We need a six-axis collaborative arm with a parallel gripper for moving capped sample tubes between tilted racks and a scanner station. The customer runs a chain of hospital labs, owns its machines and pays for every repair. It works two shifts a day. Its own technicians want to swap a joint or a worn part with hand tools, without teaching the arm again. Plan on 500 a year, at a works cost around €9,000 without the control cabinet.

It should pick tubes up to 800 mm out from the centre of its base, gripping them 60 mm above the bench, and lift them 120 mm clear. Tubes and caps are 10 to 16 mm across, and the 16 mm caps stand on a 20 mm square pitch. Some labs will fit other tools, so I want 5 kg payload, 180°/s at every joint and an ISO 9409-1-50-4-M6 tool face. Repeat within ±0.1 mm. Two people lift it onto the bench, so keep it under 32 kg complete. Benches have four M10 holes on a 190 mm square. Some labs have stands with four M8 on a 132 mm circle and two 8 mm dowels on the same circle. The existing cabinet gives 48 V, 350 W on average and 20 A at peak, plus CAN, a two-channel stop and a 24 V drive for a tool's motor.

People work right beside it and some tubes are open. No falling or jerking when power goes, no dropped tube, and someone must be able to free a trapped colleague without power. Fingers that catch a hand must stay under 140 N (ISO/TS 15066). The arm itself is IP54, and it gets wiped with alcohol. We have our own turning, milling, sheet metal, painting and assembly. Nearby suppliers do castings of all kinds, forgings, extrusions, mouldings, rubber, gears, welding and circuit boards.

---

**What the shoulder has to hold**

Tilted racks settle the need for six axes. The load that sizes everything is the arm stretched out level. I take 425 from shoulder to elbow, 390 from elbow to wrist and 115 more to the last axis, 930 in all. The gripper should weigh about 2.1 kg. With 5 kg in it, J2 carries 7.1 kg at 0.93 m, or 65 N m. Three wrist joints and the tool flange, about 5.1 kg at 0.85 m, add 43. The elbow joint, 4.7 kg at 0.425 m, adds 20, and the links about 10. That makes roughly 137 N m, held.

The customer pays for repairs and we have a cost aim, so I want few kinds of joint. One size throughout is tempting, but three large joints in the wrist add 3 x 3.1 kg at 0.85 m, or 78 N m, which J2 can't hold. Six tailored sizes mean six sets of spares and castings. I use two: 116 across for J1 to J3 and 78 for J4 to J6. J3 needs only about 60 N m, so it is oversized; that is the price of the shared spare.

**Gear, motor and brake**

A planetary gear with 3 arc minutes of play would let the tool wander 0.0009 x 930 = 0.8 mm. Against ±0.1 that is out, so each joint has a strain wave gear with its own crossed roller output bearing, size 25 in the large joint and 14 in the small. The ratio is 101, so 180°/s (30 rpm) asks 3030 rpm. The motors turn 3100 and 3800.

| | J1 to J3 | J4 to J6 |
|---|---|---|
| Motor x 101 x 0.8 | 1.8 gives 145 N m | 0.42 gives 34 N m |
| Gear, mean / peak | 140 / 204 N m | 14 / 36 N m |
| Brake x 101 | 2.5 gives 252 N m | 0.4 gives 40 N m |

J1 turns about a vertical axis and only accelerates the load. J4 is the tight one in the wrist. With the tool hanging, 5 kg, gripper, flange and J6 make 9 kg at 0.115 m, or 10 N m. With the gripper level, its tips stand 360 from J5's axis, and 2 kg there brings J4 to about 13.8 N m in its worst attitude. J5 sees about 12. J6 carries only what sits off its own axis.

A pin brake is cheap but must be driven off its pin before it lets go, which jolts an open tube. I take spring-applied friction brakes with discs floating on splined hubs. Each has a hand lever, so that without power one person can free a joint while bearing its link. Behind a closed cap it would take a key and three screws to reach, so the cap has a 22 opening in front of the lever, shut by a rubber stopper that fingers pull out. On the small joint a flat lever would leave a fingertip 9 above the cover's ledge. The tab is cranked up 7, which makes that 16.

**One stack, open from both ends**

From output to lid the order is flange, gear, motor, brake, encoders, drive board. The gear's pilot and the front bearing's seat both open toward the nose and are turned in one chucking. The front bearing takes the gear's thrust, so its rings lie between shoulders and snap rings; the rear one is loaded by a wave spring. A guard tube, pressed into the output flange, runs back through the hollow rotor. It keeps the harness off the fast shaft and carries the output encoder ring. One count of that 19-bit track is 0.011 mm at 930.

The housings are A356, gravity die cast, then turned and milled. Milling a tee with an inner sleeve from bar wastes most of the bar, and pressure die tooling is hard to pay back on 1,500 of each a year. The stator is bonded straight into the cast sleeve, which saves a carrier but ties motor and housing together as a spare.

Turned plates, flanges and shafts follow: 6061 for plates and flanges, 42CrMo4 for shafts. The encoder plate is laser cut from 5 mm sheet. On the large joints it also takes heat from the board through a soft pad and passes it on by three 13 mm aluminium posts: 6 W at 3.5 K/W is 21 K. Cover, coloured ring and lid are moulded, keyed and bonded into one cap held by three M3 screws. The cap's lower edge slants 20° so that it clears the side port.

**Joining the joints**

A ring of axial bolts needs a flange wider than the joint. Instead each output has a turned spigot, 100 or 68 across, that enters a bored port and is held by sixteen M4 or eight M3 radial screws. They clamp the wall on the spigot. I estimate 420 N of grip per M4 screw at the loosest fit, against 380 N from 200 N m of twist and 200 of bending together. That is thin and goes on the test list. A brake closing on a moving arm twists with 252 N m, which makes the 380 about 425: the ports need more screws or a tighter fit. An O-ring seals each spigot, a pin clocks it, and everywhere but at the tool flange a rubber band hides the screws. Each joint is zeroed on the bench from its pin to its flange's notch and its board keeps the offset, so a spare needs no teaching.

**Links and stand**

The upper tube is 6061, 85 x 2.5. Its section modulus is 12,980 mm³, so 200 N m gives 15 MPa, or 21 where sixteen screw holes take 72 of its 267 mm circumference. At a hole's edge that triples to 63, against 97 in fatigue. The forearm tube is 72 x 2.5. Both are bonded to turned end pieces. The upper arm stands 146 aside of the base's axis, and a cast bend at the elbow brings the forearm 142 back.

The foot takes the 132 circle and both dowels directly. For a bare bench, a 100 riser on a 10 plate lifts the shoulder to 270 and reaches the 190 square. Both are aluminium. Their 1.14 litres in steel would add 5.9 kg, and my heavier mass estimate of 28 kg would then pass 32.

**Getting between the caps**

A pinion between two racks drives both jaws, 13 mm each. It has 18 teeth of module 0.8, so its pitch radius is 7.2. At 1.0 N m one rack alone could push with 1.0 / 0.0072 = 139 N. One newton is too little margin for a current limit, so I limit the motor to 0.8 N m: 0.8 / 0.0072 = 111 N, even if one rack takes it all. With both gripping, each rack gets 56 N, of which I expect friction in greased slides to leave about 40 at the finger. A brake on the gear motor is meant to keep the grip when power goes. The finger tips are 9 wide and go in diagonally. A side cap then leaves 20/√2 − 8 − 4.5 = 1.6 mm. Vees of 120° enclose 9.4 when shut and still bear on both flanks at 16.

The case is a 6063 extrusion; body, guide, jaws and fingers are milled. The guide is a separate block, so worn slides don't cost the body.

**Cables and the stop**

A 48 V pair and a lead with CAN and two stop wires run from joint to joint through the guard tubes and links, with keyed plugs on each board. One stop channel opens the brake and motor rails; the other takes away gate drive and brake switches. Either closes all six joint brakes.

At J6 a four-way slip ring feeds the tool board. The gripper's motor, brake and encoder need eight cores from the cabinet's 24 V drive, so its cable runs outside under four ties, with a loop behind the elbow. While it is fitted, software holds J4 to J6 to about a quarter turn each way. Past that, a coupling parts at 40 N, well before a 220 N tie.

**Building and mending**

Each joint is built and run in on the bench. The arm then goes up from the foot, joint by joint. Bus leads are threaded with bare contacts, latched into their plugs and tied down. Bands and caps close it, then the gripper goes on. Flange, gear, brake and encoders come out again by screws or with a puller.

**Check against the brief**

- Reach 800: met for upright tubes. Tips at 60 put the wrist at 420, 150 above the shoulder: √(815² − 150²) + 115 = 916. Lifted 120, it is 884. Tubes leaning 15° outward would take 360 x sin 15° = 93, more than is left, so I need the racks' tilt from the buyer.
- Payload 5 kg: met at the bare tool face in any attitude, where J4 sees about 9 of its 14 N m; the 13 with the load's centre 100 further out is too close to call. Missed between the fingers: the arm's 5 kg there with the tool hanging and 2 kg with it level rest on guessed masses (J2 137 of 140, J4 13.8 of 14) and must be worked out again from weighed parts, and 40 N a finger at a friction of 0.2 holds only 2 x 46 x 0.2 = 18 N, just under 2 kg. That is ample for tubes: a 16 x 100 one holds at most 20 g.
- 180°/s: the motors reach it, but missed at full load and full stretch. There J2 has 137 of 140 N m, and 137 x 3.14 = 430 W is above the average supply, so that pose is driven slowly. Question to the buyer: will that do, or are a larger J2 and a stronger supply wanted, both dearer?
- 350 W average and 20 A peak: to be tested on the real cycle.
- ±0.1 mm: to be tested, along with the grip of the spigots' screws.
- Mass under 32 kg: 25 kg is my stated figure. Adding up the groups gives nearer 28. Either passes; to be weighed.
- Tool face, bench holes, stand holes: met in size (M6 on 50, 11 holes on 190, 9 holes and 8 dowels on 132). The tool face's fits, H7 in the recess and h8 outside, aren't in the model yet. On a stand the gripper's cable needs a guide of its own, since ours sits in the riser's plate.
- Tubes 10 to 16 on a 20 pitch: met for tubes that stand true, with 1.6 mm beside the tips. How far they may lean in the rack is to be tested.
- Hand force under 140 N: 111 by calculation. That is the steady push; the spinning motor adds a blow that no current limit caps. So it must be measured at full closing speed, and the jaws slowed if it passes 140. If the current limit fails, 1.5 N m gives 208 N, so it must be a fail-safe one. Sensing a touch by the arm itself, from motor current and the two encoder tracks, is left to software and to be tested.
- Power loss: missed so far on two counts, the stop without a jerk and a gripper that frees a hand. The brakes hold 1.8 times J2's load, and the gripper's own brake locks its motor. Without a spring in the drive, whether the tube stays held is to be tested, and a spring added if not. How gently they stop a moving arm is to be tested, but J1's brake on about 11 kg m² of stretched arm gives 252 / 11 x 0.93 = 21 m/s² at the tool, a hard jerk. The motors must slow the arm before the springs close, which takes a 48 V buffer and a short delay in the stop, both to be worked out. Freeing a colleague from a joint takes a stopper and a lever, both worked by a bare hand, and is to be tested too. The gripper's brake has no hand release: without power, a hand caught between the fingers comes free only when one of them is unscrewed. It needs a release that works from outside the case; whether the fingers then push open through the gear is to be tested.
- IP54 and alcohol wiping: to be tested. The gripper, with open slides, is only IP40.
- Two shifts: gear life to be worked out for the real cycle, then tested. The large gear is rated 87 N m at 2000 rpm, so long work at full stretch will shorten it. The jaws slide in bare 6061, which must be hard anodised or lined.
- Repair by hand tools and no new teaching: provided for, to be tried. A changed board loses the joint's zero, and so does any work on gear or brake, since the output encoder ring must come off its round tube first. So labs need a gauge for it, which isn't in the model yet. A burnt motor costs a housing, and the bonded links are replaced whole.
- €9,000: not costed; quotes are needed before release. Two joint sizes, cast housings and moulded caps serve it.

There are no hard stops on the six joints; the controller limits their turns. Five of them have two full turns, which one-turn encoders can't tell apart once a joint has been moved without power. To save the leads they need a buffered turn counter or stops.

**Open points**

Not yet in the model that follows:
- A gripper that opens without power, and the soft stop: no release before these.
- More screws or a tighter fit at the large ports, and a turn counter or stops for the joints: nor before these.
- The tool face's fits, hard anodised or lined jaw slides, the gauge for a joint's zero, and a cable guide for stands.

design.py (build123d, millimetres) builds the pieces and their assembly, and ends with product, the parts list, where each made piece names the folder of its shop programs. Its other words: bodies: what moves as one, the first standing still; joins: how the copies of a body hold; joints: a tree, each at 0 in the pose drawn; stops: copies that meet at the end of a range; couples: gears, screws, belts and cables; cables: drawn only; order: each copy with the way it comes from, and how far; show: about six seconds of the product at work; stands: false if it is held, hung or bolted down; mounted: what a wall, door or bench holds; yearly: how many are made in a year; spec: the ratings, loads, sizes and flows of such a product; drives: what moves each axis; tools: tool points with their payload; unit: two parts of one bought reducer or screw; tolerances: datums, sizes and fits that matter, by piece. Part 1 of 4:

FILE: design.py
"""Six-axis collaborative arm, 5 kg, with a parallel gripper for sample tubes."""
import math
from collections import defaultdict
from functools import cache

from build123d import *


# ---------------------------------------------------------------- the arm and its pose
SHOULDER_HIGH = 160  # J2 above the foot's face
UPPER_ARM = 425  # J2 to J3
FOREARM = 390  # J3 to J4
TOOL_FACE = 100  # J5 to the tool face
SHOULDER_LEAN = 35  # upper arm, forward of upright
ELBOW_BEND = 88
TOOL_TURN = 12
RATIO = 101  # flexspline held, output from the circular spline

# ---------------------------------------------------------------- shared by all joints
PITCH = {2.5: 0.45, 3: 0.5, 4: 0.7, 6: 1, 8: 1.25, 10: 1.5}
CLEAR = {2.5: 2.9, 3: 3.4, 4: 4.5, 6: 6.6, 8: 9, 10: 11}
CAP_HEAD = {2.5: (4.5, 2), 3: (5.5, 2.5), 4: (7, 3), 6: (10, 5), 8: (13, 6), 10: (16, 8)}  # ISO 4762: head, key
SUNK_HEAD = {3: (6.72, 2), 4: (8.96, 2.5), 8: (17.92, 5)}  # ISO 10642: head, key
FINE, GLAND_PITCH = 0.75, 1  # of the M8 socket and button; of the cable's gland and guide
LEAD = 0.5  # lead-in chamfer
SLIP, FLAT_PLAY = 0.03, 0.02  # play of a pilot or a bonded shaft; over a shaft's flat
TRUE = 0.01  # play of the pilots that keep rotor and encoder in line
PORT_PLAY = 0.03  # of a turned spigot in its bored port, so that the screws' preload goes into grip
SPIGOT_BAND, PILOT_BAND = (0, 0.025), (-0.015, 0.005)  # limits of a port's spigot and of the bearing plate's pilot, each in an H7 bore
BOND = 0.05  # play of a bonded seat
TUBE_BOND = 0.1  # play of a bonded link tube, which is turned to size
TIGHT, TUBE_TIGHT = 0.015, 0.04  # interference of a pressed seat; of the guard tube in its flange
K5, N5 = 0.01, 0.02  # interference of a bearing's ring; of the wave generator
SNAP_PLAY, SNAP_GAP = 0.1, 4  # a snap ring's groove is this much wider than the ring; between the ring's ends
PORT_PIN, PIN_BACK, PIN_PLAY = 3, 2.5, 0.02  # clocks each port: diameter, from the spigot's end, play in its notch
PORT_CORD, GROOVE_BACK, GROOVE_W = 1.5, 1, 2  # O-ring of each spigot: cord, from the port's face, its groove
SINK = 0.25  # countersunk heads on a round face lie this far below it
BAND_GAP, BAND_STRETCH = 0.1, 0.8  # beside a seam band; how much smaller than its seat it is cut
SLANT = 20  # of the housing's rim and the cover's lower edge
DRAFT = 0.7
SHELL, LEDGE = 2, 1.4  # wall of cover and lid; the ledge that presses the gasket
LID_FLAT = 12  # radius of the lid's flat middle
SKIRT = 4  # the cover reaches this far over the housing
MOULD_PLAY = 0.7  # on the diameter of the cover's skirt and the ring's tongues
GASKET, GASKET_GAP = 3, 2  # closed-cell EPDM foam, free and squeezed
KEY_W, KEY_H, KEY_PLAY = 1.2, 1.4, 0.3  # ribs in cover and lid that clock them to the ring
POSTS = (60, 180, 300)  # the board's standoffs and the lid screws, from the port
WASHER_T = 0.5  # seals a lid screw
RIBS, RIB_W, RIB_THREAD = (45, 135, 225, 315), 7, 9.5
BRAKE_SCREWS, BRAKE_HUB, BRAKE_SPLINES = (60, 180, 300), 10, 8  # places; top of the hub; count
LEVER_T, LEVER_HEEL, LEVER_TAB, LEVER_STUDS = 2, 5, 12, (90, 270)  # the brake's hand release: thickness, from studs to fulcrum, the tab's width, places
LEVER_RISE, LEVER_LEG = 7, 3  # its tab is cranked up that far, on two legs of that width
HATCH_D, HATCH_UP, HATCH_DEEP = 22, 3, 5  # the cover's opening at the lever, formed by a slide in the mould: diameter, above the brake, depth
STOPPER_RIM, STOPPER_FACE, STOPPER_SQUEEZE = 2.5, 1.5, 0.4  # its rubber stopper: rim round the opening, how far it stands out, squeeze on the diameter
MOTOR_LEAD, BRAKE_LEAD, HEAD_AT = 120, 325, 240  # where the leads rise to the board
HEAD_SCREWS, HEAD_T, READ_GAP, TRACK_H = 14, 4.9, 0.6, 4  # read head: between its screws, thickness, gap; the rings' height
SET_SCREW = 3  # length; it holds an encoder ring
LEGS = (30, 150, 270)  # the encoder plate stands on these
HEAT_POST_D, HEAT_POST_THREAD = 13, 11  # the large plate's legs, which lead the bridge's heat to the housing
STUD, STANDOFF_THREAD = 8, 6
ENCODER_PLATE_T, HEAD_SEAT, BOARD_T, SPACER_H = 5, (6.5, 2), 1.6, 2  # the plate, its counterbores, the board, the gap under it
HEAT_PAD, HEAT_PAD_AT = (34, 21, 2.5), (1.5, 27.5)  # under the whole of the large bridge, free
PLUGS = {"Bus plug": (10, 16, 8), "Motor plug": (16, 12, 6), "Wrist motor plug": (11, 9, 5), "Brake plug": (7, 6, 5), "Encoder plug": (7, 10.5, 5),
         "Socket plug": (7, 5.5, 4), "Button plug": (7, 4.5, 3.5)}  # lying, mated: long, wide, high
BUS_POWER, BUS_BRANCH = ([(x, y, 1.9) for y in (-5.5, -1)] for x in (-2.3, 2.3))  # the motor rail; the same behind the board's branch fuse
PLUG_PINS = {"Bus plug": BUS_POWER + [(x, y, 0.9) for x in (-1.2, 1.2) for y in (3.2, 5.6)] + BUS_BRANCH, "Motor plug": [(-6, y, 1.8) for y in (4, 0, -4)],
             "Wrist motor plug": [(-3.5, y, 1) for y in (2.5, 0, -2.5)], "Brake plug": [(-2, y, 0.8) for y in (-1, 1)], "Encoder plug": [(-2, 1.5 * k - 3.75, 0.7) for k in range(6)],
             "Socket plug": [(x, y, 0.7) for x in (-2, 0) for y in (-1.5, 0, 1.5)], "Button plug": [(-2, y, 0.7) for y in (-0.75, 0.75)]}  # along, across, hole
BUS_PLUG = PLUGS["Bus plug"]
BUS_D, LEAD_D, LEAD_BEND = 3.4, 2, 6.5  # CAN pair with the two stop wires; brake, encoder and tool leads, and their bends
HARNESS_TIE, TIE_HOLES, TIE_AHEAD = (2.5, 1), (3, 11), 2  # strap; its holes in the board and their distance; from a bus plug's mouth
LINER_L = 3  # reach of a cable bush

# A joint's own frame: z along its axis toward the lid, x along its side port, the origin where they cross.
JOINT_SIZES = dict(  # J1 to J3, J4 to J6
    d=(116, 78),  # housing
    wall=(4, 3.5),
    out=(74, 63),  # origin to the output face
    port=(72, 52),  # origin to the port face
    blend=(3, 3),  # between barrel and port
    rim=(4, 3),  # the bright edge of the output flange
    cap_d=(121, 83),  # cover, ring and lid
    cover_low=(39, 27.5),  # the cover's slanted edge, on the axis
    ring_z=(76, 58.5),
    ring_h=(8, 7),
    lid_edge=(5, 4),
    lid_h=(7, 5.5),
    post_r=(46, 30.5),
    top_post=(10, 9),
    leg=(37, 35),  # under the encoder plate
    band_w=(12.5, 11),
    band_t=(1.5, 1.2),
    port_screws=(16, 8),  # radial, under the seam band
    port_room=(106, 70),  # inside the port's neck
    spigot_d=(100, 68),
    spigot_l=(12, 10),
    spigot_bore=(86, 56),
    m=(4, 3),  # screws of gear, flange and port
    screws=(12, 8),  # gear to housing
    spline_screws=(16, 8),  # output flange to gear
    first_screw=(0, 22.5),
    gear_d=(110, 70),  # hat-type strain wave gear, sizes 25 and 14
    gear_pcd=(102, 64),
    spline_d=(85, 50),
    spline_pcd=(77, 44),
    spline_w=(10, 6),
    teeth_d=(63.5, 35.5),
    race_d=(90, 54),  # circle of the crossed rollers
    race_w=(20, 12),
    hat_t=(3, 2.5),
    flange_t=(10, 7.5),  # output face to the gear
    dust_w=(4, 3),
    nose_seal=((30, 37, 4), (16, 22, 3)),  # bore, outside, width
    gear_seal=((35, 47, 5), (20, 32, 5)),
    spline_ring=((66, 1.5), (37, 0.6)),  # O-rings that shut the grease in, at flange and housing: bore, cord
    hat_ring=((93, 1.5), (57, 1)),
    front=((35, 47, 7), (20, 32, 7)),  # rotor bearings
    bore_snap=((48.2, 2.3, 1.5), (32.8, 1.5, 1.2)),  # flat wire snap rings at the front bearing's outer ring: groove, wall, thickness
    shaft_snap=((33.8, 2.3, 1.5), (19.2, 1.75, 1.2)),  # at its inner ring
    cam_snap=((30.8, 2.3, 1.5), (17.2, 1.75, 1.2)),  # and at the wave generator
    cam_recess=(4.5, 3),  # the wave generator's hub is set back for that ring
    cam_hub=(5.5, 4),  # and stands out behind
    rear=((30, 42, 7), (17, 26, 5)),
    steady=((25, 32, 4), (15, 21, 4)),  # bearing of the output encoder ring
    wave=((35, 41.6, 0.5), (21.4, 25.6, 0.3)),  # wave spring: bore, outside, sheet
    wave_h=(2, 1.4),
    web=(9, 7),
    stator_d=(76, 50),
    stator_bore=(56, 35),
    stack=(22, 14),
    winding=(5, 4),
    stator_z=(-8, -13),
    rotor_bore=(40, 26),
    poles=(16, 20),
    plate_z=(21, 7),  # seat of the bearing plate
    plate_t=(6.5, 4),
    rib_r=(47, 30.5),
    cam_seat=(32, 18),  # the wave generator's seat
    tail_d=(29, 16),  # seat of brake and motor encoder
    shaft_bore=(24, 13),
    tube_d=(22, 12),  # guard tube
    tube_bore=(19, 10),
    brake_d=(72, 48),
    brake_h=(18, 16),
    brake_pcd=(64, 40),
    track_d=(54, 38),  # motor encoder ring
    coil_r=(33, 21),  # the motor lead leaves the windings here
    lead_r=(50, 32),  # and rises here
    motor_d=(4, 2.6),
    motor_bend=(12.5, 8),
    motor_plug=("Motor plug", "Wrist motor plug"),
    window=((48, -8, 30), (28, -6, 20)),  # from the port into the barrel: wide, from, to
    power_d=(4.5, 3.4),  # 48 V pair
)


class Joint:
    """One size of joint, with the levels of its stack worked out from the output to the lid."""

    def __init__(self, name, column):
        self.name = name
        self.__dict__.update({key: pair[column] for key, pair in JOINT_SIZES.items()})
        self.inside = self.d - 2 * self.wall
        self.neck = self.d - 1
        self.seat_d = self.neck - 2 * self.band_t
        self.screw_back = self.band_w / 2  # port face to its screws
        self.port_angles = [(k + 0.5) * 360 / self.port_screws for k in range(self.port_screws)]
        self.floor_z = -self.out - self.m
        self.nose_z = self.rim + 0.5 - self.out
        self.spline_z = self.flange_t - self.out
        self.cam_z = self.spline_z + self.cam_recess
        self.cam_top = self.spline_z + self.spline_w + self.cam_hub
        self.race_z = self.spline_z + self.spline_w + 1
        self.gear_z = self.race_z + self.race_w + self.hat_t
        self.front_z = self.gear_z + self.gear_seal[2] + 2.5
        self.front_top = self.front_z + self.front[2]
        self.hub_z = self.front_top + 1
        self.sleeve_d = self.stator_d + 2 * self.wall
        self.plate_d = self.inside - 3
        self.plate_top = self.plate_z + self.plate_t
        self.brake_z = self.plate_top + 4
        self.brake_top = self.brake_z + self.brake_h
        self.encoder_z = self.plate_top + self.leg
        self.track_z = self.encoder_z - HEAD_T - READ_GAP - TRACK_H
        self.encoder_top = self.encoder_z + ENCODER_PLATE_T
        self.board_z = self.encoder_top + SPACER_H
        self.board_top = self.board_z + BOARD_T
        self.boss_z = self.board_top + self.top_post
        self.lid_z = self.ring_z + self.ring_h
        self.rim_z = self.cover_low + SKIRT
        self.rim_top = self.rim_z + self.d / 2 * math.tan(math.radians(SLANT))
        self.tube_z = self.floor_z + 1
        self.tube_l = self.encoder_top - 1 - self.tube_z
        self.head_r = self.track_d / 2 + 8.5  # the read head's outer end
        self.rise_r = self.inside / 2 - 2  # brake and encoder leads
        self.way_r = (self.sleeve_d + self.inside) / 4  # the harness runs here, between sleeve and wall
        self.bend_r = math.ceil(3.4 * self.power_d)


L, S = Joint("Large", 0), Joint("Small", 1)

# ---------------------------------------------------------------- links
TUBE_WALL = 2.5
UPPER_TUBE_D, FORE_TUBE_D = 85, 72
UPPER_COLLAR_RIM, UPPER_COLLAR_L = 8, 32
FORE_COLLAR_D, FORE_COLLAR_RIM, FORE_COLLAR_L = 98, 12, 28
FORE_GROOVE = (FORE_COLLAR_D - 2, 4, 6)  # round the forearm collar's rim: floor, from, to
TUBE_STOP = 1.5  # lip in a collar
COLLAR_PIN, COLLAR_PIN_AT = (3, 12), 180  # clocks a collar on its tube while the bond cures
ADAPTER_SEAT = FORE_TUBE_D - 2 * TUBE_WALL + 0.6  # bored in the forearm tube
BEND_ACROSS, BEND_ALONG = 68, 74  # elbow output face to the forearm's axis; J3 to the collar
BEND_END_D, BEND_SPIGOT = 96, 84
BEND_SEAT = BEND_END_D - 2 * L.band_t
ADAPTER_L, ADAPTER_END_D, ADAPTER_PLUG = 14, 76, 24
WRIST_COLLAR_L = 14
ADAPTER_SCREWS = (45, 135, 210, 330)  # under the wrist collar, uneven so that they fit one way only
UPPER_TUBE_L = UPPER_ARM - 2 * (L.port - L.spigot_l + TUBE_STOP)
FORE_TUBE_FROM = BEND_ALONG - L.spigot_l + TUBE_STOP
FORE_TUBE_L = FOREARM - S.port - ADAPTER_L - FORE_TUBE_FROM

# ---------------------------------------------------------------- foot and riser
FOOT_D, FOOT_H = 150, SHOULDER_HIGH - L.out
FOOT_EDGE, FOOT_FLARE, FOOT_BORE = 9, 30, 105
FOOT_PCD, FOOT_BOLTS, FOOT_SEAT, FOOT_POCKET = 132, (45, 135, 225, 315), 12, 15
FOOT_DOWELS, FOOT_DOWEL, FOOT_DOWEL_DEEP = (0, 180), (8, 16), 9
SOCKET_Z, SOCKET_M, SOCKET_PITCH, SOCKET_FLAT, SOCKET_SPOT = 50, 20, 1.5, 56, 28
BASE_SOCKET_SIZES = (SOCKET_M, 9, 26, 20, 20)  # thread, behind, flange, front, mouth
FOOT_RECESS, FOOT_COVER_D, FOOT_COVER_T, FOOT_COVER_PLUG = (119, 6), 118, 2.5, 6  # the sealed cover in the foot's underside
FOOT_COVER_PCD, FOOT_COVER_SCREWS, FOOT_COVER_THREAD, FOOT_COVER_PLAY = 112, (0, 90, 180, 270), 7, 0.1
RISER_H, RISER_BORE = 100, 114
PLATE_W, PLATE_T, PLATE_BOLTS, PLATE_CORNER, PLATE_BORE = 220, 10, 190, 15, 106
PLATE_GUIDE, GUIDE_THREAD_D = Pos(88, -62, PLATE_T), 10  # for the gripper's cable

# ---------------------------------------------------------------- tool flange: ISO 9409-1-50-4-M6
ISO_D, ISO_PCD, ISO_PILOT, ISO_DOWEL, ISO_BOLTS = 63, 50, 31.5, 6, (45, 135, 225, 315)
TOOL_D, TOOL_H = 77, TOOL_FACE - S.out
TOOL_STEP, PILOT_DEEP = 6.5, 6.5  # the standard asks 6 of spigot and of recess
TOOL_FLOOR, DOWEL_DEEP, TOOL_BOARD_THREAD = 13.5, 6, 5.5
ISO_THREAD, ISO_DRILLED = 9.5, 11.2  # blind, so that nothing gets in to the board
TOOL_SOCKET_AT, TOOL_BUTTON_AT, TOOL_SIDE_Z, TOOL_FLAT, TOOL_SPOT = 135, 45, 22.5, 37.5, 13
TOOL_BOARD_D, TOOL_BOARD_R, TOOL_BOARD_SCREWS = 62, 27, (20, 110, 200, 290)
# Both plugs pass the 7.25 core of the socket's and the button's thread, and lie a loop of lead away from them.
TOOL_PLUGS = {"Socket plug": Location((-11, 3), -90), "Button plug": Location((9, 11.5), 180)}
TOOL_LOOPS = {"Socket plug": (TOOL_SOCKET_AT, [((-18.5, 12.5, 6), (-0.3, -1, 0.1)), ((-24, -6, 7.5), (0, -1, 0)), ((-17.5, -12.5, 6), (1, 0, -0.25)), ((-11, -6, 3), (0, 1, -0.25))]),
              "Button plug": (TOOL_BUTTON_AT, [((13.5, 18.5, 6), (-1, 0.35, 0.1)), ((-1, 24.5, 7.5), (-1, 0, 0)), ((-7.5, 18, 6), (0, -1, -0.25)), ((-1, 11.5, 3), (1, 0, -0.25))])}  # from; points above the board, headings
TOOL_SOCKET_SIZES = (8, 9, 11, 7, 5.5)
SLIP_RING_L, SLIP_ROTOR = 16, (4.5, 3)  # in the mouth of J6's guard tube; its rotor, and how far that stands out

# ---------------------------------------------------------------- gripper, downward from the tool face
GRIP_ADAPTER_D, GRIP_ADAPTER_END, GRIP_ADAPTER_H, GRIP_ADAPTER_CONE, GRIP_ADAPTER_RIM = 74, 64, 20, 9, 5
GRIP_ADAPTER_PLAY = 0.1  # of its rim on the flange's spigot, so that the dowel finds its hole
TOP_T, PLUG_H = 4, 8  # top plate and its plug into the case
CASE_LEFT, CASE_RIGHT, CASE_DEEP, CASE_H, CASE_WALL = -32, 48, 56, 94, 3
CASE_LEFT_R, CASE_RIGHT_R = 5, 14
CASE_SEAT, CASE_PLAY = 2.5, 0.1  # the wall where the profile's ends are milled out for the plugs; their play
CASE_TOP_SCREWS, CASE_LOW_SCREWS, CASE_SCREW_UP = 10, (-22, 30), 6
GLAND_DOWN, GLAND_BACK = 15, 10  # below the case's top, behind its middle
BODY_LEFT, BODY_H, BODY_STEP_H, BODY_PLUG = -42, 28, 32, 12
GUIDE_W, GUIDE_DEEP, GUIDE_H, GUIDE_R = 78, 44, 32, 3
BODY_POCKET, BODY_FLOOR, PINION_WAY = (50, 37, 10), 10, 17
GRIP_HOLLOW, BODY_HOLLOW, GUIDE_HOLLOW = 38, (36, 16), (28, 14, 28)  # to save weight: bore; right end and floor; place, bore and depth
GUIDE_SCREWS, GUIDE_DOWELS, GUIDE_DOWEL = (64, 26), ((22, 15), (-22, -15)), (3, 8)  # the dowels set the racks' mesh
CASE_THREAD, BODY_THREAD, GUIDE_THREAD = 7, 12, 10  # those in the body's plug run through into its pocket
MODULE, PINION_TEETH, PINION_W, BACKLASH = 0.8, 18, 13, 0.06
PINION_R = MODULE * PINION_TEETH / 2
SLOT_IN, SLOT_OUT, RACK_H, JAW_H, JAW_PLAY = 8.5, 16.5, 14, 24, 0.04
RACK_GAPS, RACK_FROM, RACK_LAND = range(-2, 8), -7, 13.5
JAW_HEAD, JAW_GAP = 9, 1
STROKE, OPENED = 13, 2  # of each jaw; as it stands
STOP_PIN, STOP_UP, STOP_ENDS, STOP_PLAY = (3, 8), 3, (0, STROKE), 0.1
FINGER_W, FINGER_T, FINGER_L, FINGER_SCREWS = 26, 6, 82, (7, 17)
FINGER_KNEE, FINGER_TIP, FINGER_SHUT, VEE = 38, 22, 3, 2.4  # shut, the vees enclose 9.4; they centre tubes and caps of 10 to 16
TIP_W, TIP_T = 9, 4  # opened by 1, the tips pass diagonally between 16 caps at a pitch of 20, with 1.6 to spare
CASE_Z = -GRIP_ADAPTER_H - TOP_T
GUIDE_Z = CASE_Z - CASE_H - BODY_H - BODY_STEP_H
HEAD_Y = GUIDE_DEEP / 2 + JAW_GAP + JAW_HEAD
HOSE_D, TIE_W, TIE_T = 5, 4.8, 1.3  # the gripper's cable and its ties
COUPLING_D, COUPLING_L = 14.5, 66

# ---------------------------------------------------------------- the gripper's gear motor, to its data sheet
GRIP_D = 36  # gearbox diameter
GRIP_MOTOR = 35.8  # motor diameter
GRIP_GEAR = 39.5  # gearbox length, longer with each stage
GRIP_CAN = 57  # motor length behind it
GRIP_BRAKE = 14  # length of the spring-applied brake behind the motor
GRIP_ENC = 14  # encoder's length behind the brake, without its plug
GRIP_SHAFT = 8  # shaft diameter
GRIP_FLAT = 7  # shaft thickness at the flat
GRIP_CUT = 15  # length of the flat
GRIP_E = 20  # shaft length from the front face
GRIP_BOSS = 22  # centring boss diameter
GRIP_BH = 2.5  # centring boss height
GRIP_PCD = 28  # bolt circle
GRIP_N = 4  # tapped holes
GRIP_MS = 3  # thread of the holes
GRIP_DEEP = 7  # depth of the holes
SHAFT_FLAT, BOSS_SEAT = GRIP_FLAT - GRIP_SHAFT / 2, GRIP_BOSS + 0.05  # the flat from the axis; the bore for the boss

FLIP = Rot(180, 0, 0)
UP, DOWN = (Align.CENTER, Align.CENTER, Align.MIN), (Align.CENTER, Align.CENTER, Align.MAX)


# ================================================================ features used throughout
def polar(r, angle, z=0):
    return Vector(r * math.cos(math.radians(angle)), r * math.sin(math.radians(angle)), z)


def circle_of(count, first=0):
    return [first + 360 * k / count for k in range(count)]


def around(r, angles, z=0):
    """Places on a bolt circle, x outward."""
    return [Location(polar(r, a, z), (0, 0, a)) for a in angles]


def radial(r, angles, z=0):
    """Places on a round face, z outward."""
    return [Location(Plane(polar(r, a, z), x_dir=(0, 0, 1), z_dir=polar(1, a))) for a in angles]


def chamfered(corners):
    """A section's corners (diameter, z[, chamfer]) as points (radius, z)."""
    plain, points = [Vector(c[0] / 2, c[1]) for c in corners], []
    for k, (corner, at) in enumerate(zip(corners, plain)):
        beside = (plain[k - 1], plain[(k + 1) % len(plain)])
        points += [at + (p - at).normalized() * corner[2] for p in beside] if len(corner) > 2 else [at]
    return [(round(p.X, 4), round(p.Y, 4)) for p in points]


def turned(corners):
    """The solid of revolution of a section."""
    with BuildPart(mode=Mode.PRIVATE) as part:
        with BuildSketch(Plane.XZ):
            with BuildLine():
                Polyline(chamfered(corners), close=True)
            make_face()
        revolve(axis=Axis.Z)
    return part.part


def ring_section(bore, outside, low, high, edge=0):
    return [(d, z, edge) if edge else (d, z) for d, z in ((bore, low), (outside, low), (outside, high), (bore, high))]


def ring(*sizes):
    return turned(ring_section(*sizes))


def drilled(m):
    """How far the tap drill runs on under a blind thread."""
    return 4 * PITCH[m]


def tapped(m, deep):
    """A blind thread at the current places, with its tap drill."""
    Cylinder(m / 2, deep, align=DOWN, mode=Mode.SUBTRACT)
    Cylinder((m - PITCH[m]) / 2, deep + drilled(m), align=DOWN, mode=Mode.SUBTRACT)


def bored(d, deep):
    Cylinder(d / 2, deep, align=DOWN, mode=Mode.SUBTRACT)


def reamed(d, deep):
    """A blind hole, with its drill's further way."""
    bored(d, deep)
    bored(round(d) - 0.2, deep + 0.6)


def countersunk(m, deep, sink=0):
    """The seat of an ISO 10642 head at the current places, with its clearance hole."""
    mouth = SUNK_HEAD[m][0] + 2 * sink
    add(turned([(0, -deep), (CLEAR[m], -deep), (CLEAR[m], (CLEAR[m] - mouth) / 2), (mouth + 1, 0.5), (0, 0.5)]), mode=Mode.SUBTRACT)


def slanted(z):
    """The plane that crosses a joint's axis at z and rises toward the port."""
    return Plane((0, 0, z), x_dir=(math.cos(math.radians(SLANT)), 0, math.sin(math.radians(SLANT))), z_dir=(-math.sin(math.radians(SLANT)), 0, math.cos(math.radians(SLANT))))


def drafted(high):
    """What a moulded diameter gains over that height."""
    return 2 * high * math.tan(math.radians(DRAFT))


def port_cut(spigot, seat, width):
    """What is machined off a port whose face lies on z = 0 and looks up: the spigot's bore and the band's seat."""
    return turned([(0, 3), (0, -width - 0.5), (spigot, -width - 0.5), (spigot, 0, LEAD), (seat, 0), (seat, -width), (seat + 12, -width), (seat + 12, 3)])


def port_pin(seat, j):
    """Where the clocking pin goes through a port's wall."""
    return radial(seat / 2, [0], PIN_BACK - j.spigot_l)[0]


def port_holes(face, seat, j):
    with Locations([face * at for at in radial(seat / 2, j.port_angles, -j.screw_back)]):
        countersunk(j.m, 7, SINK)
    with Locations(face * port_pin(seat, j)):
        bored(PORT_PIN - TIGHT, 7)


def notch(angle, inner, wide, z, high):
    """A round-ended slot from the rim inward."""
    with BuildPart(mode=Mode.PRIVATE) as part:
        with BuildSketch(Plane.XY.offset(z)):
            with Locations(around(inner + 30, [angle])):
                SlotOverall(60, wide)
        extrude(amount=high)
    return part.part


def spigot_groove(spigot, face=0):
    """Its floor, from z, to z; the port's bore squeezes the O-ring by a fifth."""
    return spigot - 1.6 * PORT_CORD, face - GROOVE_BACK - GROOVE_W, face - GROOVE_BACK


def snap_groove(snap, face):
    """For a snap ring on the nose's side of that face: its floor, from z, to z."""
    return snap[0], face - snap[2] - SNAP_PLAY, face


def spigot_notch(spigot):
    """For the port's pin: inner end, width, and depth from the spigot's end."""
    return spigot / 2 - 4.5, PORT_PIN + PIN_PLAY, PIN_BACK + 2


def spigot_cuts(spigot, j, face=0):
    floor, low, high = spigot_groove(spigot, face)
    inner, wide, deep = spigot_notch(spigot)
    add(ring(floor, spigot + 1, low, high), mode=Mode.SUBTRACT)
    add(notch(0, inner, wide, face - j.spigot_l, deep), mode=Mode.SUBTRACT)


def side_port(x):
    """The frame of a port's face on the x axis."""
    return Location(Plane((x, 0, 0), x_dir=(0, 0, 1), z_dir=(1, 0, 0)))


# ================================================================ joint housing
def tee(j, past=0):
    """Barrel and side port, blended; nose and port run on that far."""
    with BuildPart(mode=Mode.PRIVATE) as skin:
        with Locations((0, 0, j.nose_z - past)):
            Cylinder(j.d / 2, j.lid_z - j.nose_z + past, rotation=(0, 0, 180), align=UP)
        Cylinder(j.neck / 2, j.port + past, rotation=(0, 90, 0), align=UP)
        fillet(skin.edges().filter_by(GeomType.BSPLINE), j.blend)
    return skin.part


def port_core(j, stock, past):
    """The hollow of the side port as cast, outside the barrel's wall."""
    relief = j.port - j.band_w - 0.5
    with BuildPart(mode=Mode.PRIVATE) as core:
        add(turned([(0, 0), (j.port_room, 0), (j.port_room, relief - 1), (j.spigot_d, relief - 0.2), (j.spigot_d - 2 * stock, relief + stock), (j.spigot_d - 2 * stock, j.port + past), (0, j.port + past)]), rotation=(0, 90, 0))
        Cylinder(j.d / 2 - 0.3, 2 * j.d, rotation=(0, 0, 180), mode=Mode.SUBTRACT)
        wide, low, high = j.window
        with BuildSketch(Plane.YZ.offset(j.sleeve_d / 2 + 1)):
            with Locations((0, (low + high) / 2)):
                RectangleRounded(wide, high - low, 6)
        extrude(amount=relief - j.sleeve_d / 2 - 1)
    return core.part


def barrel_core(j, stock=0):
    """The hollow behind the web, round the stator's sleeve and between its ribs."""
    web_top, top = j.gear_z + j.web, j.plate_z + stock
    with BuildPart(mode=Mode.PRIVATE) as core:
        with BuildSketch(Plane.XY.offset(web_top)) as rooms:
            Circle(j.inside / 2)
            Circle(j.sleeve_d / 2, mode=Mode.SUBTRACT)
            with Locations(around(j.way_r, RIBS)):
                Rectangle(20, RIB_W, mode=Mode.SUBTRACT)
            fillet([v for v in rooms.vertices() if abs(v.Y) > 1], 2)
        extrude(amount=top - web_top)
        fillet(core.edges().group_by(Axis.Z)[0], 1.5)
        with Locations((0, 0, top)):
            Cylinder(j.inside / 2, j.lid_z - top, align=UP)
    return core.part


def housing_steps(j):
    """The stepped bore from the nose to the bearing plate, as diameter, from z, to z: gear, seal with front bearing, shoulder, winding room and stator.
    The gear's pilot and the front bearing's seat both open to the nose, so that they are turned in one chucking."""
    return [(j.gear_d, j.nose_z, j.gear_z), (j.front[1] - K5, j.gear_z, j.front_top), (j.front[1] - 4, j.front_top, j.hub_z),
            (j.stator_d - 3.2, j.hub_z, j.stator_z), (j.stator_d + SLIP, j.stator_z, j.plate_z)]


def housing_bore(j):
    gear, bearing, shoulder, room, (stator, floor, mouth) = housing_steps(j)
    front = [p for d, low, high in (gear, bearing) for p in ((d + 2 * LEAD, low), (d, low + LEAD), (d, high))]
    plain = [p for d, low, high in (shoulder, room) for p in ((d, low), (d, high))]
    return [(0, j.nose_z), *front, *plain, (stator, floor), (stator, mouth - LEAD), (stator + 2 * LEAD, mouth), (0, mouth)]


def gear_screws(j):
    return circle_of(j.screws, j.first_screw)


def spline_circle(j, z=0):
    return around(j.spline_pcd / 2, circle_of(j.spline_screws, j.first_screw), z)


def housing(j):
    with BuildPart() as part:
        add(tee(j))
        split(bisect_by=slanted(j.rim_z), keep=Keep.BOTTOM)
        add(barrel_core(j), mode=Mode.SUBTRACT)
        add(port_core(j, 1, 1), mode=Mode.SUBTRACT)
        add(turned(housing_bore(j)), mode=Mode.SUBTRACT)
        add(ring(j.front[0], *snap_groove(j.bore_snap, j.front_z)), mode=Mode.SUBTRACT)
        with Locations(side_port(j.port)):
            add(port_cut(j.spigot_d, j.seat_d, j.band_w), mode=Mode.SUBTRACT)
        port_holes(side_port(j.port), j.seat_d, j)
        with Locations(around(j.gear_pcd / 2, gear_screws(j), j.gear_z + j.web + 1)):
            bored(j.m, j.web + 1)
        with Locations(around(j.rib_r, RIBS, j.plate_z)):
            tapped(3, RIB_THREAD)
    return part.part


@cache
def make_large_housing():
    return housing(L)


@cache
def make_small_housing():
    return housing(S)


# ================================================================ cover, ring, lid, gasket, band
def cover_bore(j):
    """The cover's inside above its ledge."""
    return turned([(0, 0), (j.cap_d - 2 * SHELL - drafted(j.ring_z), 0), (j.cap_d - 2 * SHELL, j.ring_z), (0, j.ring_z)])


def cap_key(j, z, high, play=0):
    """A rib on the cap's inner wall at the port's side, or the ring's notch for it; it is widest at z + high."""
    inward = KEY_H + 2 * play
    with BuildPart(mode=Mode.PRIVATE) as part:
        with BuildSketch(Plane.XY.offset(z + high)):
            with Locations((j.cap_d / 2 - SHELL - inward - 0.2, 0)):
                Rectangle(inward + 0.8, KEY_W + play, align=(Align.MIN, Align.CENTER))
        extrude(amount=-high, taper=DRAFT)
    return part.part


def hatch(j):
    """The opening in front of the brake's lever, z outward."""
    return radial(j.cap_d / 2, [180], j.brake_top + HATCH_UP)[0]


def cover(j):
    ledge = slanted(j.rim_z).offset(GASKET_GAP)
    with BuildPart() as part:
        add(turned([(j.inside + drafted(j.ring_z), 0), (j.cap_d - drafted(j.ring_z), 0), (j.cap_d, j.ring_z), (j.inside, j.ring_z)]))
        split(bisect_by=slanted(j.cover_low), keep=Keep.TOP)
        with BuildPart(mode=Mode.SUBTRACT):  # the skirt goes over the housing
            add(turned([(0, 0), (j.d + MOULD_PLAY + drafted(j.rim_top), 0), (j.d + MOULD_PLAY - drafted(j.ring_z - j.rim_top), j.ring_z), (0, j.ring_z)]))
            split(bisect_by=ledge, keep=Keep.BOTTOM)
        with BuildPart(mode=Mode.SUBTRACT):
            add(cover_bore(j))
            add(cap_key(j, j.ring_z, j.rim_top - j.ring_z), mode=Mode.SUBTRACT)
            split(bisect_by=ledge.offset(LEDGE), keep=Keep.TOP)
        with Locations(hatch(j)):
            bored(HATCH_D, HATCH_DEEP)
    return part.part


@cache
def make_large_cover():
    return cover(L)


@cache
def make_small_cover():
    return cover(S)


def stopper(j):
    """Its face is flat, so that its rim stands off the round cover at both sides, where fingers pull it."""
    with BuildPart() as part:
        with Locations(hatch(j) * Pos(0, 0, STOPPER_FACE)):
            Cylinder(HATCH_D / 2 + STOPPER_RIM, STOPPER_FACE + HATCH_DEEP, align=DOWN)
        add(turned([(0, 0), (j.cap_d - drafted(j.ring_z), 0), (j.cap_d, j.ring_z), (0, j.ring_z)]), mode=Mode.SUBTRACT)
        with Locations(hatch(j)):
            Cylinder((HATCH_D + STOPPER_SQUEEZE) / 2, HATCH_DEEP, align=DOWN)
    return part.part


@cache
def make_large_stopper():
    return stopper(L)


@cache
def make_small_stopper():
    return stopper(S)


def cap_ring_section(j):
    """A band with a tongue into the cover and one into the lid."""
    tongue, low, high = j.cap_d - 2 * SHELL - MOULD_PLAY, j.ring_z - 2.5, j.lid_z + 1.2
    return [(tongue - 2.2, low), (tongue - 0.1, low), (tongue, j.ring_z), (j.cap_d, j.ring_z), (j.cap_d - 0.2, j.lid_z), (tongue - 0.2, j.lid_z), (tongue - 0.3, high), (tongue - 2.5, high)]


def ring_notches(j):
    return cap_key(j, j.ring_z, -3, KEY_PLAY), cap_key(j, j.lid_z, 2, KEY_PLAY)


def cap_ring(j):
    with BuildPart() as part:
        add(turned(cap_ring_section(j)))
        add(ring_notches(j), mode=Mode.SUBTRACT)
    return part.part


@cache
def make_large_ring():
    return cap_ring(L)


@cache
def make_small_ring():
    return cap_ring(S)


def dome(j, wall=0):
    """The lid's outside, or its inside that far in."""
    r, edge, top = j.cap_d / 2 - 0.1 - wall, j.lid_z + j.lid_edge - wall, j.lid_z + j.lid_h - wall
    with BuildPart(mode=Mode.PRIVATE) as part:
        with BuildSketch(Plane.XZ) as section:
            with BuildLine():
                Polyline((LID_FLAT, top), (0, top), (0, j.lid_z), (r, j.lid_z), (r - 0.1, edge))
                TangentArc((LID_FLAT, top), (r - 0.1, edge), tangent=(1, 0))
            make_face()
            fillet(section.vertices().group_by(Axis.X)[-2], j.lid_edge - 1.2 - wall)
        revolve(axis=Axis.Z)
    return part.part


def lid_bosses(j):
    with BuildPart(mode=Mode.PRIVATE) as part:
        with Locations(around(j.post_r, POSTS, j.boss_z)):
            Cone(4.5, 4.7, j.lid_z + j.lid_edge - 0.8 - j.boss_z, align=UP)
    return part.part


def lid_wells(j):
    """The screws' wells and holes."""
    with BuildPart(mode=Mode.PRIVATE) as part:
        with Locations(around(j.post_r, POSTS, j.boss_z)):
            add(turned([(0, 0), (3.4, 0), (3.5, SHELL), (6.1, SHELL), (6.4, 12), (0, 12)]))
    return part.part


def lid(j):
    with BuildPart() as part:
        add(dome(j))
        add(dome(j, SHELL), mode=Mode.SUBTRACT)
        add(cap_key(j, j.lid_z, j.lid_edge - 1.5))
        add(lid_bosses(j))
        add(lid_wells(j), mode=Mode.SUBTRACT)
    return part.part


@cache
def make_large_lid():
    return lid(L)


@cache
def make_small_lid():
    return lid(S)


def gasket_ovals(j):
    """Half axes of the gasket's outside and inside, on the slanted rim."""
    stretch = 1 / math.cos(math.radians(SLANT))
    return [(j.d / 2 * stretch - 0.4, j.d / 2 - 0.1), (j.inside / 2 * stretch - 0.4, j.inside / 2 - 0.1)]


def gasket(j):
    outside, inside = gasket_ovals(j)
    with BuildPart() as part:
        with BuildSketch():
            Ellipse(*outside)
            Ellipse(*inside, mode=Mode.SUBTRACT)
        extrude(amount=GASKET)
    return part.part


@cache
def make_large_gasket():
    return gasket(L)


@cache
def make_small_gasket():
    return gasket(S)


BANDS = {"large": (L.seat_d, L.band_t, L.band_w), "forearm": (BEND_SEAT, L.band_t, L.band_w), "small": (S.seat_d, S.band_t, S.band_w)}  # seat, wall, room


def band(seat, wall, room):
    with BuildPart() as part:
        with BuildSketch(Plane.XY.offset(BAND_GAP - room)):
            Circle((seat - BAND_STRETCH) / 2 + wall)
            Circle((seat - BAND_STRETCH) / 2, mode=Mode.SUBTRACT)
        extrude(amount=room - 2 * BAND_GAP)
    return part.part


@cache
def make_large_band():
    return band(*BANDS["large"])


@cache
def make_forearm_band():
    return band(*BANDS["forearm"])


@cache
def make_small_band():
    return band(*BANDS["small"])


# ================================================================ the turned pieces of a joint
def output_flange_section(j):
    end, step, seal_floor = -j.out - j.spigot_l, j.gear_d - 2 * j.dust_w, j.spline_z - j.nose_seal[2] - 0.2
    return [(j.tube_bore, j.floor_z, LEAD), (j.spigot_bore, j.floor_z), (j.spigot_bore, end, LEAD), (j.spigot_d - PORT_PLAY, end, 0.8), (j.spigot_d - PORT_PLAY, -j.out), (j.d, -j.out, 0.3), (j.d, j.rim - j.out, 0.3),
            (step, j.rim - j.out), (step, j.spline_z + 2, 1), (j.spline_d + SLIP, j.spline_z + 2, LEAD), (j.spline_d + SLIP, j.spline_z), (j.nose_seal[1], j.spline_z, LEAD), (j.nose_seal[1], seal_floor),
            (j.tube_d - TUBE_TIGHT, seal_floor, LEAD), (j.tube_d - TUBE_TIGHT, j.tube_z), (j.tube_bore, j.tube_z)]


def output_flange(j):
    with BuildPart() as part:
        add(turned(output_flange_section(j)))
        with Locations(spline_circle(j, -j.out)):
            bored(CAP_HEAD[j.m][0] + 1, j.m)
            Hole(CLEAR[j.m] / 2)
        with Locations(radial(j.spigot_d / 2, j.port_angles, -j.out - j.screw_back)):
            bored(j.m, (j.spigot_d - j.spigot_bore) / 2 + 1)
        spigot_cuts(j.spigot_d, j, -j.out)
    return part.part


@cache
def make_large_output_flange():
    return output_flange(L)


@cache
def make_small_output_flange():
    return output_flange(S)


def shaft_section(j):
    nose, cam_top, rotor_z, tail = j.spline_z - j.nose_seal[2] + 0.4, j.cam_top, j.stator_z - 1, j.track_z + 1.5
    land, front, rear, rotor, rotor_top = j.gear_seal[0] - SLIP, j.front[0] + K5, j.rear[0] + K5, j.rotor_bore - SLIP, j.stator_z + j.stack + 2
    return [(j.shaft_bore, nose, 0.3), (j.nose_seal[0], nose, LEAD), (j.nose_seal[0], j.spline_z), (j.cam_seat + N5, j.spline_z, 0.3), (j.cam_seat + N5, cam_top), (land, cam_top, 0.3), (land, j.front_z - 1),
            (front, j.front_z - 0.5), (front, j.front_top), (j.front[0] + 3.5, j.front_top), (j.front[0] + 3.5, rotor_z - 2), (j.rotor_bore + 3, rotor_z - 2, 0.3), (j.rotor_bore + 3, rotor_z), (rotor, rotor_z), (rotor, rotor_top, LEAD), (rear + 2.8, rotor_top), (rear + 2.8, j.plate_z),
            (rear, j.plate_z), (rear, j.brake_z + 0.5), (j.tail_d - SLIP, j.brake_z + 1.5), (j.tail_d - SLIP, tail, 0.4), (j.shaft_bore, tail, 0.3)]


def shaft_flats(j):
    """The flats that drive the wave generator, and the brake's hub with the encoder ring: from the axis, from z, to z."""
    return [(j.cam_seat / 2 - 0.7, j.spline_z, j.cam_top), (j.tail_d / 2 - 0.5, j.brake_z + 1.5, j.track_z + 1.5)]


def shaft_grooves(j):
    """Snap rings keep the wave generator and the front bearing against their shoulders."""
    return [snap_groove(j.cam_snap, j.cam_z), snap_groove(j.shaft_snap, j.front_z)]


def rotor_shaft(j):
    with BuildPart() as part:
        add(turned(shaft_section(j)))
        for floor, low, high in shaft_grooves(j):
            add(ring(floor, j.rotor_bore, low, high), mode=Mode.SUBTRACT)
        for x, low, high in shaft_flats(j):
            with Locations((x, 0, low)):
                Box(2, j.cam_seat, high - low, align=(Align.MIN, Align.CENTER, Align.MIN), mode=Mode.SUBTRACT)
    return part.part


@cache
def make_large_rotor_shaft():
    return rotor_shaft(L)


@cache
def make_small_rotor_shaft():
    return rotor_shaft(S)


def guard_tube_section(j):
    return ring_section(j.tube_bore, j.tube_d, 0, j.tube_l, 0.3)


def guard_tube(j):
    with BuildPart() as part:
        add(turned(guard_tube_section(j)))
    return part.part


@cache
def make_large_guard_tube():
    return guard_tube(L)


@cache
def make_small_guard_tube():
    return guard_tube(S)


def bearing_plate_section(j):
    pilot, pilot_d, spring_top = j.plate_z - 2.2, j.stator_d + SLIP - TRUE, j.plate_z + j.rear[2] + j.wave_h
    return [(j.stator_d - 4, pilot), (pilot_d, pilot, LEAD), (pilot_d, j.plate_z), (j.plate_d, j.plate_z, 0.3), (j.plate_d, j.plate_top, 0.3), (j.brake_d, j.plate_top), (j.brake_d, j.brake_z, 0.3),
            (j.rear[1] - 6, j.brake_z, 0.3), (j.rear[1] - 6, spring_top), (j.rear[1] + TIGHT, spring_top), (j.rear[1] + TIGHT, j.plate_z, LEAD), (j.stator_d - 4, j.plate_z)]


def plate_notches(j):
    """Ways for the harness and the motor lead: angle, inner end, width."""
    return [(0, j.sleeve_d / 2 - 1, 16), (MOTOR_LEAD, j.stator_bore / 2 + 2, 9)]


def leg_screws(j, sink=0):
    """Under the bearing plate, looking down."""
    return [at * FLIP for at in around(j.post_r, LEGS, j.plate_z + sink)]


def bearing_plate(j):
    with BuildPart() as part:
        add(turned(bearing_plate_section(j)))
        for way in plate_notches(j):
            add(notch(*way, j.plate_z - 3, 20), mode=Mode.SUBTRACT)
        with Locations(around(j.rib_r, RIBS, j.plate_top)):
            bored(CLEAR[3], j.plate_t)
        with Locations(leg_screws(j)):
            if j is L:
                countersunk(3, j.plate_t, SINK)
            else:
                bored(3, j.plate_t)
        with Locations(around(j.brake_pcd / 2, BRAKE_SCREWS, j.brake_z)):
            bored(3, j.brake_z - j.plate_z)
    return part.part


@cache
def make_large_bearing_plate():
    return bearing_plate(L)


@cache
def make_small_bearing_plate():
    return bearing_plate(S)


HEAT_POST_SECTION = [(0, 0), (HEAT_POST_D, 0, 0.3), (HEAT_POST_D, L.leg, 0.3), (0, L.leg)]
HEAT_POST_ENDS = [Pos(0, 0, L.leg), FLIP]


@cache
def make_heat_post():
    with BuildPart() as part:
        add(turned(HEAT_POST_SECTION))
        with Locations(HEAT_POST_ENDS):
            tapped(3, HEAT_POST_THREAD)
    return part.part


def head_screws(j, z=0):
    return [at * Pos(0, y, 0) for at in around(j.head_r - 4, [HEAD_AT], z) for y in (-HEAD_SCREWS / 2, HEAD_SCREWS / 2)]


def encoder_plate_r(j):
    return j.inside / 2 - 0.75


def lead_notches(j, ahead=0):
    """Open to the rim, so that the leads go in with their plugs on: angle, inner end, width."""
    return [(MOTOR_LEAD - ahead, j.lead_r - 2.3 * j.motor_d, 3 * j.motor_d), *[(angle, j.rise_r - 3.5, 5) for angle in (HEAD_AT, BRAKE_LEAD)]]


def encoder_plate_notches(j):
    return [(0, j.way_r - 6, 14), *lead_notches(j)]


def encoder_plate(j):
    """It centres itself on the encoder's bearing, and is then screwed to its legs."""
    with BuildPart() as part:
        add(turned([(j.steady[1] + TRUE, 0, LEAD), (2 * encoder_plate_r(j), 0), (2 * encoder_plate_r(j), ENCODER_PLATE_T), (j.steady[1] + TRUE, ENCODER_PLATE_T)]))
        for way in encoder_plate_notches(j):
            add(notch(*way, 0, ENCODER_PLATE_T), mode=Mode.SUBTRACT)
        with Locations(around(j.post_r, LEGS, ENCODER_PLATE_T) + head_screws(j, ENCODER_PLATE_T)):
            bored(*HEAD_SEAT)
            bored(CLEAR[3], ENCODER_PLATE_T)
        with Locations(around(j.post_r, POSTS, ENCODER_PLATE_T)):
            bored(3, ENCODER_PLATE_T)
    return part.part


@cache
def make_large_encoder_plate():
    return encoder_plate(L)


@cache
def make_small_encoder_plate():
    return encoder_plate(S)


def bus_mouths(j):
    """Of the plugs toward the guard tube and toward the port; both look along +x."""
    return -j.bend_r - 1 - TIE_AHEAD, j.way_r - j.bend_r - TIE_AHEAD


def drive_plugs(j):
    """Each plug of a drive board and its place, with the board's underside on z = 0. All lie on top, where a finger reaches them."""
    motor = Location(polar(j.lead_r, MOTOR_LEAD, BOARD_T) + Vector(j.motor_bend, 0), (0, 0, 180))
    brake, encoder = around(j.rise_r - LEAD_BEND, (BRAKE_LEAD, HEAD_AT), BOARD_T)
    mouths = [("Bus plug", Pos(x, 0, BOARD_T)) for x in bus_mouths(j)] + [(j.motor_plug, motor), ("Brake plug", brake), ("Encoder plug", encoder)]
    return [(piece, at * Pos(-PLUGS[piece][0] / 2, 0, 0)) for piece, at in mouths]


def harness_ties(j, z=0):
    return [Pos(x + TIE_AHEAD, 0, z) for x in bus_mouths(j)]


def pin_holes(plugs):
    for piece, at in plugs:
        for along, across, d in PLUG_PINS[piece]:
            with Locations(at * Pos(along, across)):
                bored(d, BOARD_T)


def board_notch(j):
    """For the harness: angle, inner end, width."""
    return 0, j.way_r - 0.7 * j.bend_r, 10


def drive_board(j):
    with BuildPart() as part:
        with BuildSketch():
            Circle(encoder_plate_r(j))
            Circle(j.tube_d / 2 + 1.5, mode=Mode.SUBTRACT)
            with Locations(around(j.post_r, POSTS)):
                Circle(1.6, mode=Mode.SUBTRACT)
            with Locations(harness_ties(j)), GridLocations(0, TIE_HOLES[1], 1, 2):
                Circle(TIE_HOLES[0] / 2, mode=Mode.SUBTRACT)
        extrude(amount=BOARD_T)
        for way in [board_notch(j), *lead_notches(j, 4)]:
            add(notch(*way, 0, BOARD_T), mode=Mode.SUBTRACT)
        pin_holes(drive_plugs(j))
    return part.part


@cache
def make_large_drive_board():
    return drive_board(L)


@cache
def make_small_drive_board():
    return drive_board(S)


# ================================================================ bought units of a joint, in the joint's frame
def face_groove(bore, cord, z):
    """For an O-ring whose middle lies at z, and which is squeezed by a quarter."""
    return ring(bore - 0.4 * cord, bore + 2.4 * cord, z - 0.375 * cord, z + 0.375 * cord)


def gear_rings(j):
    """The O-rings in the circular spline and in the flexspline's hat: bore, cord, z."""
    return (*j.spline_ring, j.spline_z + 0.375 * j.spline_ring[1]), (*j.hat_ring, j.gear_z - 0.375 * j.hat_ring[1])


@cache
def make_flexspline(j):
    cup, hat = j.teeth_d - 0.4, j.gear_z - j.hat_t
    with BuildPart() as part:
        add(turned([(cup - 1.4, j.spline_z + 0.5), (cup, j.spline_z + 0.5), (cup, j.gear_z - 1.6), (j.race_d + 2, j.gear_z - 1.6), (j.race_d + 2, hat), (j.gear_d - SLIP, hat), (j.gear_d - SLIP, j.gear_z, 0.3),
                    (j.race_d, j.gear_z), (j.race_d, j.gear_z - 0.9), (cup - 1.4, j.gear_z - 0.9)]))
        add(face_groove(*gear_rings(j)[1]), mode=Mode.SUBTRACT)
        with Locations(around(j.gear_pcd / 2, gear_screws(j))):
            Hole(CLEAR[j.m] / 2, 2 * j.out)
    return part.part


@cache
def make_output_race(j):
    """Outer ring of the crossed roller bearing."""
    middle, top = j.race_z + j.race_w / 2, j.race_z + j.race_w
    with BuildPart() as part:
        add(turned([(j.race_d + 0.2, j.race_z), (j.gear_d - SLIP, j.race_z, 0.3), (j.gear_d - SLIP, top), (j.race_d + 0.2, top), (j.race_d + 0.2, middle + 2.2), (j.race_d + 4.6, middle), (j.race_d + 0.2, middle - 2.2)]))
        with Locations(around(j.gear_pcd / 2, gear_screws(j))):
            Hole(CLEAR[j.m] / 2, 2 * j.out)
    return part.part


def race_thread(j):
    return j.race_w / 2 + 2


@cache
def make_output_ring(j):
    low, middle, top = j.race_z - 1, j.race_z + j.race_w / 2, j.race_z + j.race_w - 1
    with BuildPart() as part:
        add(turned([(j.teeth_d + 2.5, low), (j.race_d - 0.2, low, 0.3), (j.race_d - 0.2, middle - 2.3), (j.race_d + 4.4, middle), (j.race_d - 0.2, middle + 2.3), (j.race_d - 0.2, top), (j.teeth_d + 2.5, top)]))
        with Locations(spline_circle(j, low + race_thread(j))):
            bored(j.m, race_thread(j))
    return part.part


@cache
def make_circular_spline(j):
    with BuildPart() as part:
        add(ring(j.teeth_d, j.spline_d, j.spline_z, j.spline_z + j.spline_w, 0.3))
        add(face_groove(*gear_rings(j)[0]), mode=Mode.SUBTRACT)
        with Locations(spline_circle(j)):
            Hole(CLEAR[j.m] / 2, 2 * j.out)
    return part.part


def flat_bore(d, flat, low, high):
    """A bore with one flat."""
    with BuildPart(mode=Mode.PRIVATE) as part:
        with Locations((0, 0, low)):
            Cylinder(d / 2, high - low, align=UP)
        split(bisect_by=Plane.YZ.offset(flat + FLAT_PLAY), keep=Keep.BOTTOM)
    return part.part

@cache
def make_wave_generator(j):
    flat, low, high = shaft_flats(j)[0]
    d, balls, back = j.teeth_d - 2, 0.84 * j.teeth_d, low + j.spline_w
    hub = balls - 4
    with BuildPart() as part:
        add(turned([(0, j.cam_z), (hub, j.cam_z), (hub, low + 0.5), (d, low + 0.5, 0.3), (d, back, 0.3), (hub, back), (hub, high, 0.3), (0, high)]))
        add(ring(balls - 2, balls + 2, low, low + 2), mode=Mode.SUBTRACT)  # between the races of its thin bearing
        add(flat_bore(j.cam_seat, flat, low, high), mode=Mode.SUBTRACT)
        with Locations(around((j.cam_seat + hub) / 4, (90, 270), high)):  # threads for a puller
            bored(2.5, high - low)
    return part.part


@cache
def make_snap_ring(groove, wall, thick, in_bore=False):
    """Flat wire without lugs, sprung into its groove; the face that bears lies on z = 0."""
    with BuildPart() as part:
        with BuildSketch():
            Circle(groove / 2 + wall * (not in_bore))
            Circle(groove / 2 - wall * in_bore, mode=Mode.SUBTRACT)
            Rectangle(groove, SNAP_GAP, align=(Align.MIN, Align.CENTER), mode=Mode.SUBTRACT)
        extrude(amount=-thick)
    return part.part


def stator_slots(j):
    """The 18 slots, which the coils fill."""
    inner, outer = j.stator_bore / 2 + 2.3, j.stator_d / 2 - 3
    with BuildPart(mode=Mode.PRIVATE) as part:
        with Locations(around((inner + outer) / 2, circle_of(18), j.stator_z)):
            Box(outer - inner, j.stator_bore / 10, j.stack, align=UP)
    return part.part


@cache
def make_stator(j):
    with BuildPart() as part:
        add(ring(j.stator_bore, j.stator_d, j.stator_z, j.stator_z + j.stack))
        add(stator_slots(j), mode=Mode.SUBTRACT)
    return part.part


@cache
def make_windings(j):
    top = j.stator_z + j.stack
    with BuildPart() as part:
        for low in (j.stator_z - j.winding, top):
            add(ring(j.stator_bore + 4.2, j.stator_d - 5, low, low + j.winding, 0.8))
        add(stator_slots(j))
    return part.part


@cache
def make_rotor(j):
    d = j.stator_bore - 1.2
    with BuildPart() as part:
        add(ring(j.rotor_bore, d, j.stator_z - 1, j.stator_z + j.stack + 1))
        with Locations(around(d / 2, circle_of(j.poles), j.stator_z - 1)):  # between the magnets
            Box(4, 0.6, j.stack + 2, align=UP, mode=Mode.SUBTRACT)
    return part.part


def brake_pillars(j, d, low, high, angles=BRAKE_SCREWS):
    with BuildPart(mode=Mode.PRIVATE) as part:
        with Locations(around(j.brake_pcd / 2, angles, j.brake_z + low)):
            Cylinder(d / 2, high - low, align=UP)
    return part.part


@cache
def make_brake_body(j):
    """Counter plate, three sleeves and the coil's pot."""
    with BuildPart() as part:
        add(ring(j.tail_d + 7, j.brake_d, j.brake_z, j.brake_z + 2))
        add(brake_pillars(j, 5, 2, 6.2))
        add(ring(j.tail_d + 7, j.brake_d, j.brake_z + 6.15, j.brake_top, 0.3))
        add(brake_pillars(j, CLEAR[3], 0, j.brake_h), mode=Mode.SUBTRACT)
        add(brake_pillars(j, 6, j.brake_h - 3, j.brake_h), mode=Mode.SUBTRACT)
        add(brake_pillars(j, CLEAR[3], 6, j.brake_h, LEVER_STUDS), mode=Mode.SUBTRACT)
    return part.part


@cache
def make_brake_armature(j):
    """Drawn released, against the pot."""
    with BuildPart() as part:
        add(ring(j.tail_d + 7, j.brake_d - 1, j.brake_z + 4.15, j.brake_z + 6.15))
        add(brake_pillars(j, 5.1, 4, 7), mode=Mode.SUBTRACT)
        add(brake_pillars(j, 3, 4, 7, LEVER_STUDS), mode=Mode.SUBTRACT)
    return part.part


@cache
def make_brake_lever(j):
    """The hand release, at rest: a yoke on the pot, whose two studs reach into the armature. Its raised tab stands behind the cover's opening; the set screws pass between its legs.
    Lifted by 5 with 16 N (wrist: 4 with 6 N), it rocks on its heels and draws the armature off the disc without any power; let go, the brake closes again."""
    inner, foot = j.brake_pcd / 2 - 5, j.brake_d / 2 + LEVER_T
    with BuildPart() as part:
        with BuildSketch(Plane.XY.offset(j.brake_top)):
            Circle(j.brake_d / 2)
            with Locations((-foot / 2, 0)):
                Rectangle(foot, LEVER_TAB)
            Circle(inner, mode=Mode.SUBTRACT)
            with Locations((LEVER_HEEL, 0)):
                Rectangle(j.brake_d, j.brake_d, align=(Align.MIN, Align.CENTER), mode=Mode.SUBTRACT)
        extrude(amount=LEVER_T)
        with Locations([(-foot, side * (LEVER_TAB - LEVER_LEG) / 2, j.brake_top) for side in (-1, 1)]):
            Box(LEVER_T, LEVER_LEG, LEVER_RISE + LEVER_T, align=(Align.MIN, Align.CENTER, Align.MIN))
        with BuildSketch(Plane.XY.offset(j.brake_top + LEVER_RISE)) as tab:
            with Locations((-j.rise_r, 0)):
                Rectangle(j.rise_r - j.brake_d / 2, LEVER_TAB, align=(Align.MIN, Align.CENTER))
            fillet(tab.vertices().group_by(Axis.X)[0], 3)
        extrude(amount=LEVER_T)
        add(brake_pillars(j, 6, j.brake_h, j.brake_h + LEVER_T), mode=Mode.SUBTRACT)
        add(brake_pillars(j, 3, 4.15, j.brake_h, LEVER_STUDS))
        add(brake_pillars(j, 5, j.brake_h + LEVER_T, j.brake_h + LEVER_T + 1.5, LEVER_STUDS))
    return part.part


def brake_splines(j, play, low, high):
    """The grooves along the brake's hub, or the disc's teeth with that much play in them."""
    with BuildPart(mode=Mode.PRIVATE) as part:
        with Locations(around(j.tail_d / 2 + 1.3 + play, circle_of(BRAKE_SPLINES, 180 / BRAKE_SPLINES), low)):
            Box(2, 3 - play, high - low, align=(Align.MIN, Align.CENTER, Align.MIN))
    return part.part


@cache
def make_brake_hub(j):
    """It lies on the shaft's flat, between the shoulder and the motor encoder ring."""
    (flat, low, _), high = shaft_flats(j)[1], j.brake_z + BRAKE_HUB
    with BuildPart() as part:
        add(turned([(0, low), (j.tail_d + 5, low), (j.tail_d + 5, high), (0, high)]))
        add(brake_splines(j, 0, low, high), mode=Mode.SUBTRACT)
        add(flat_bore(j.tail_d, flat, low, high), mode=Mode.SUBTRACT)
    return part.part
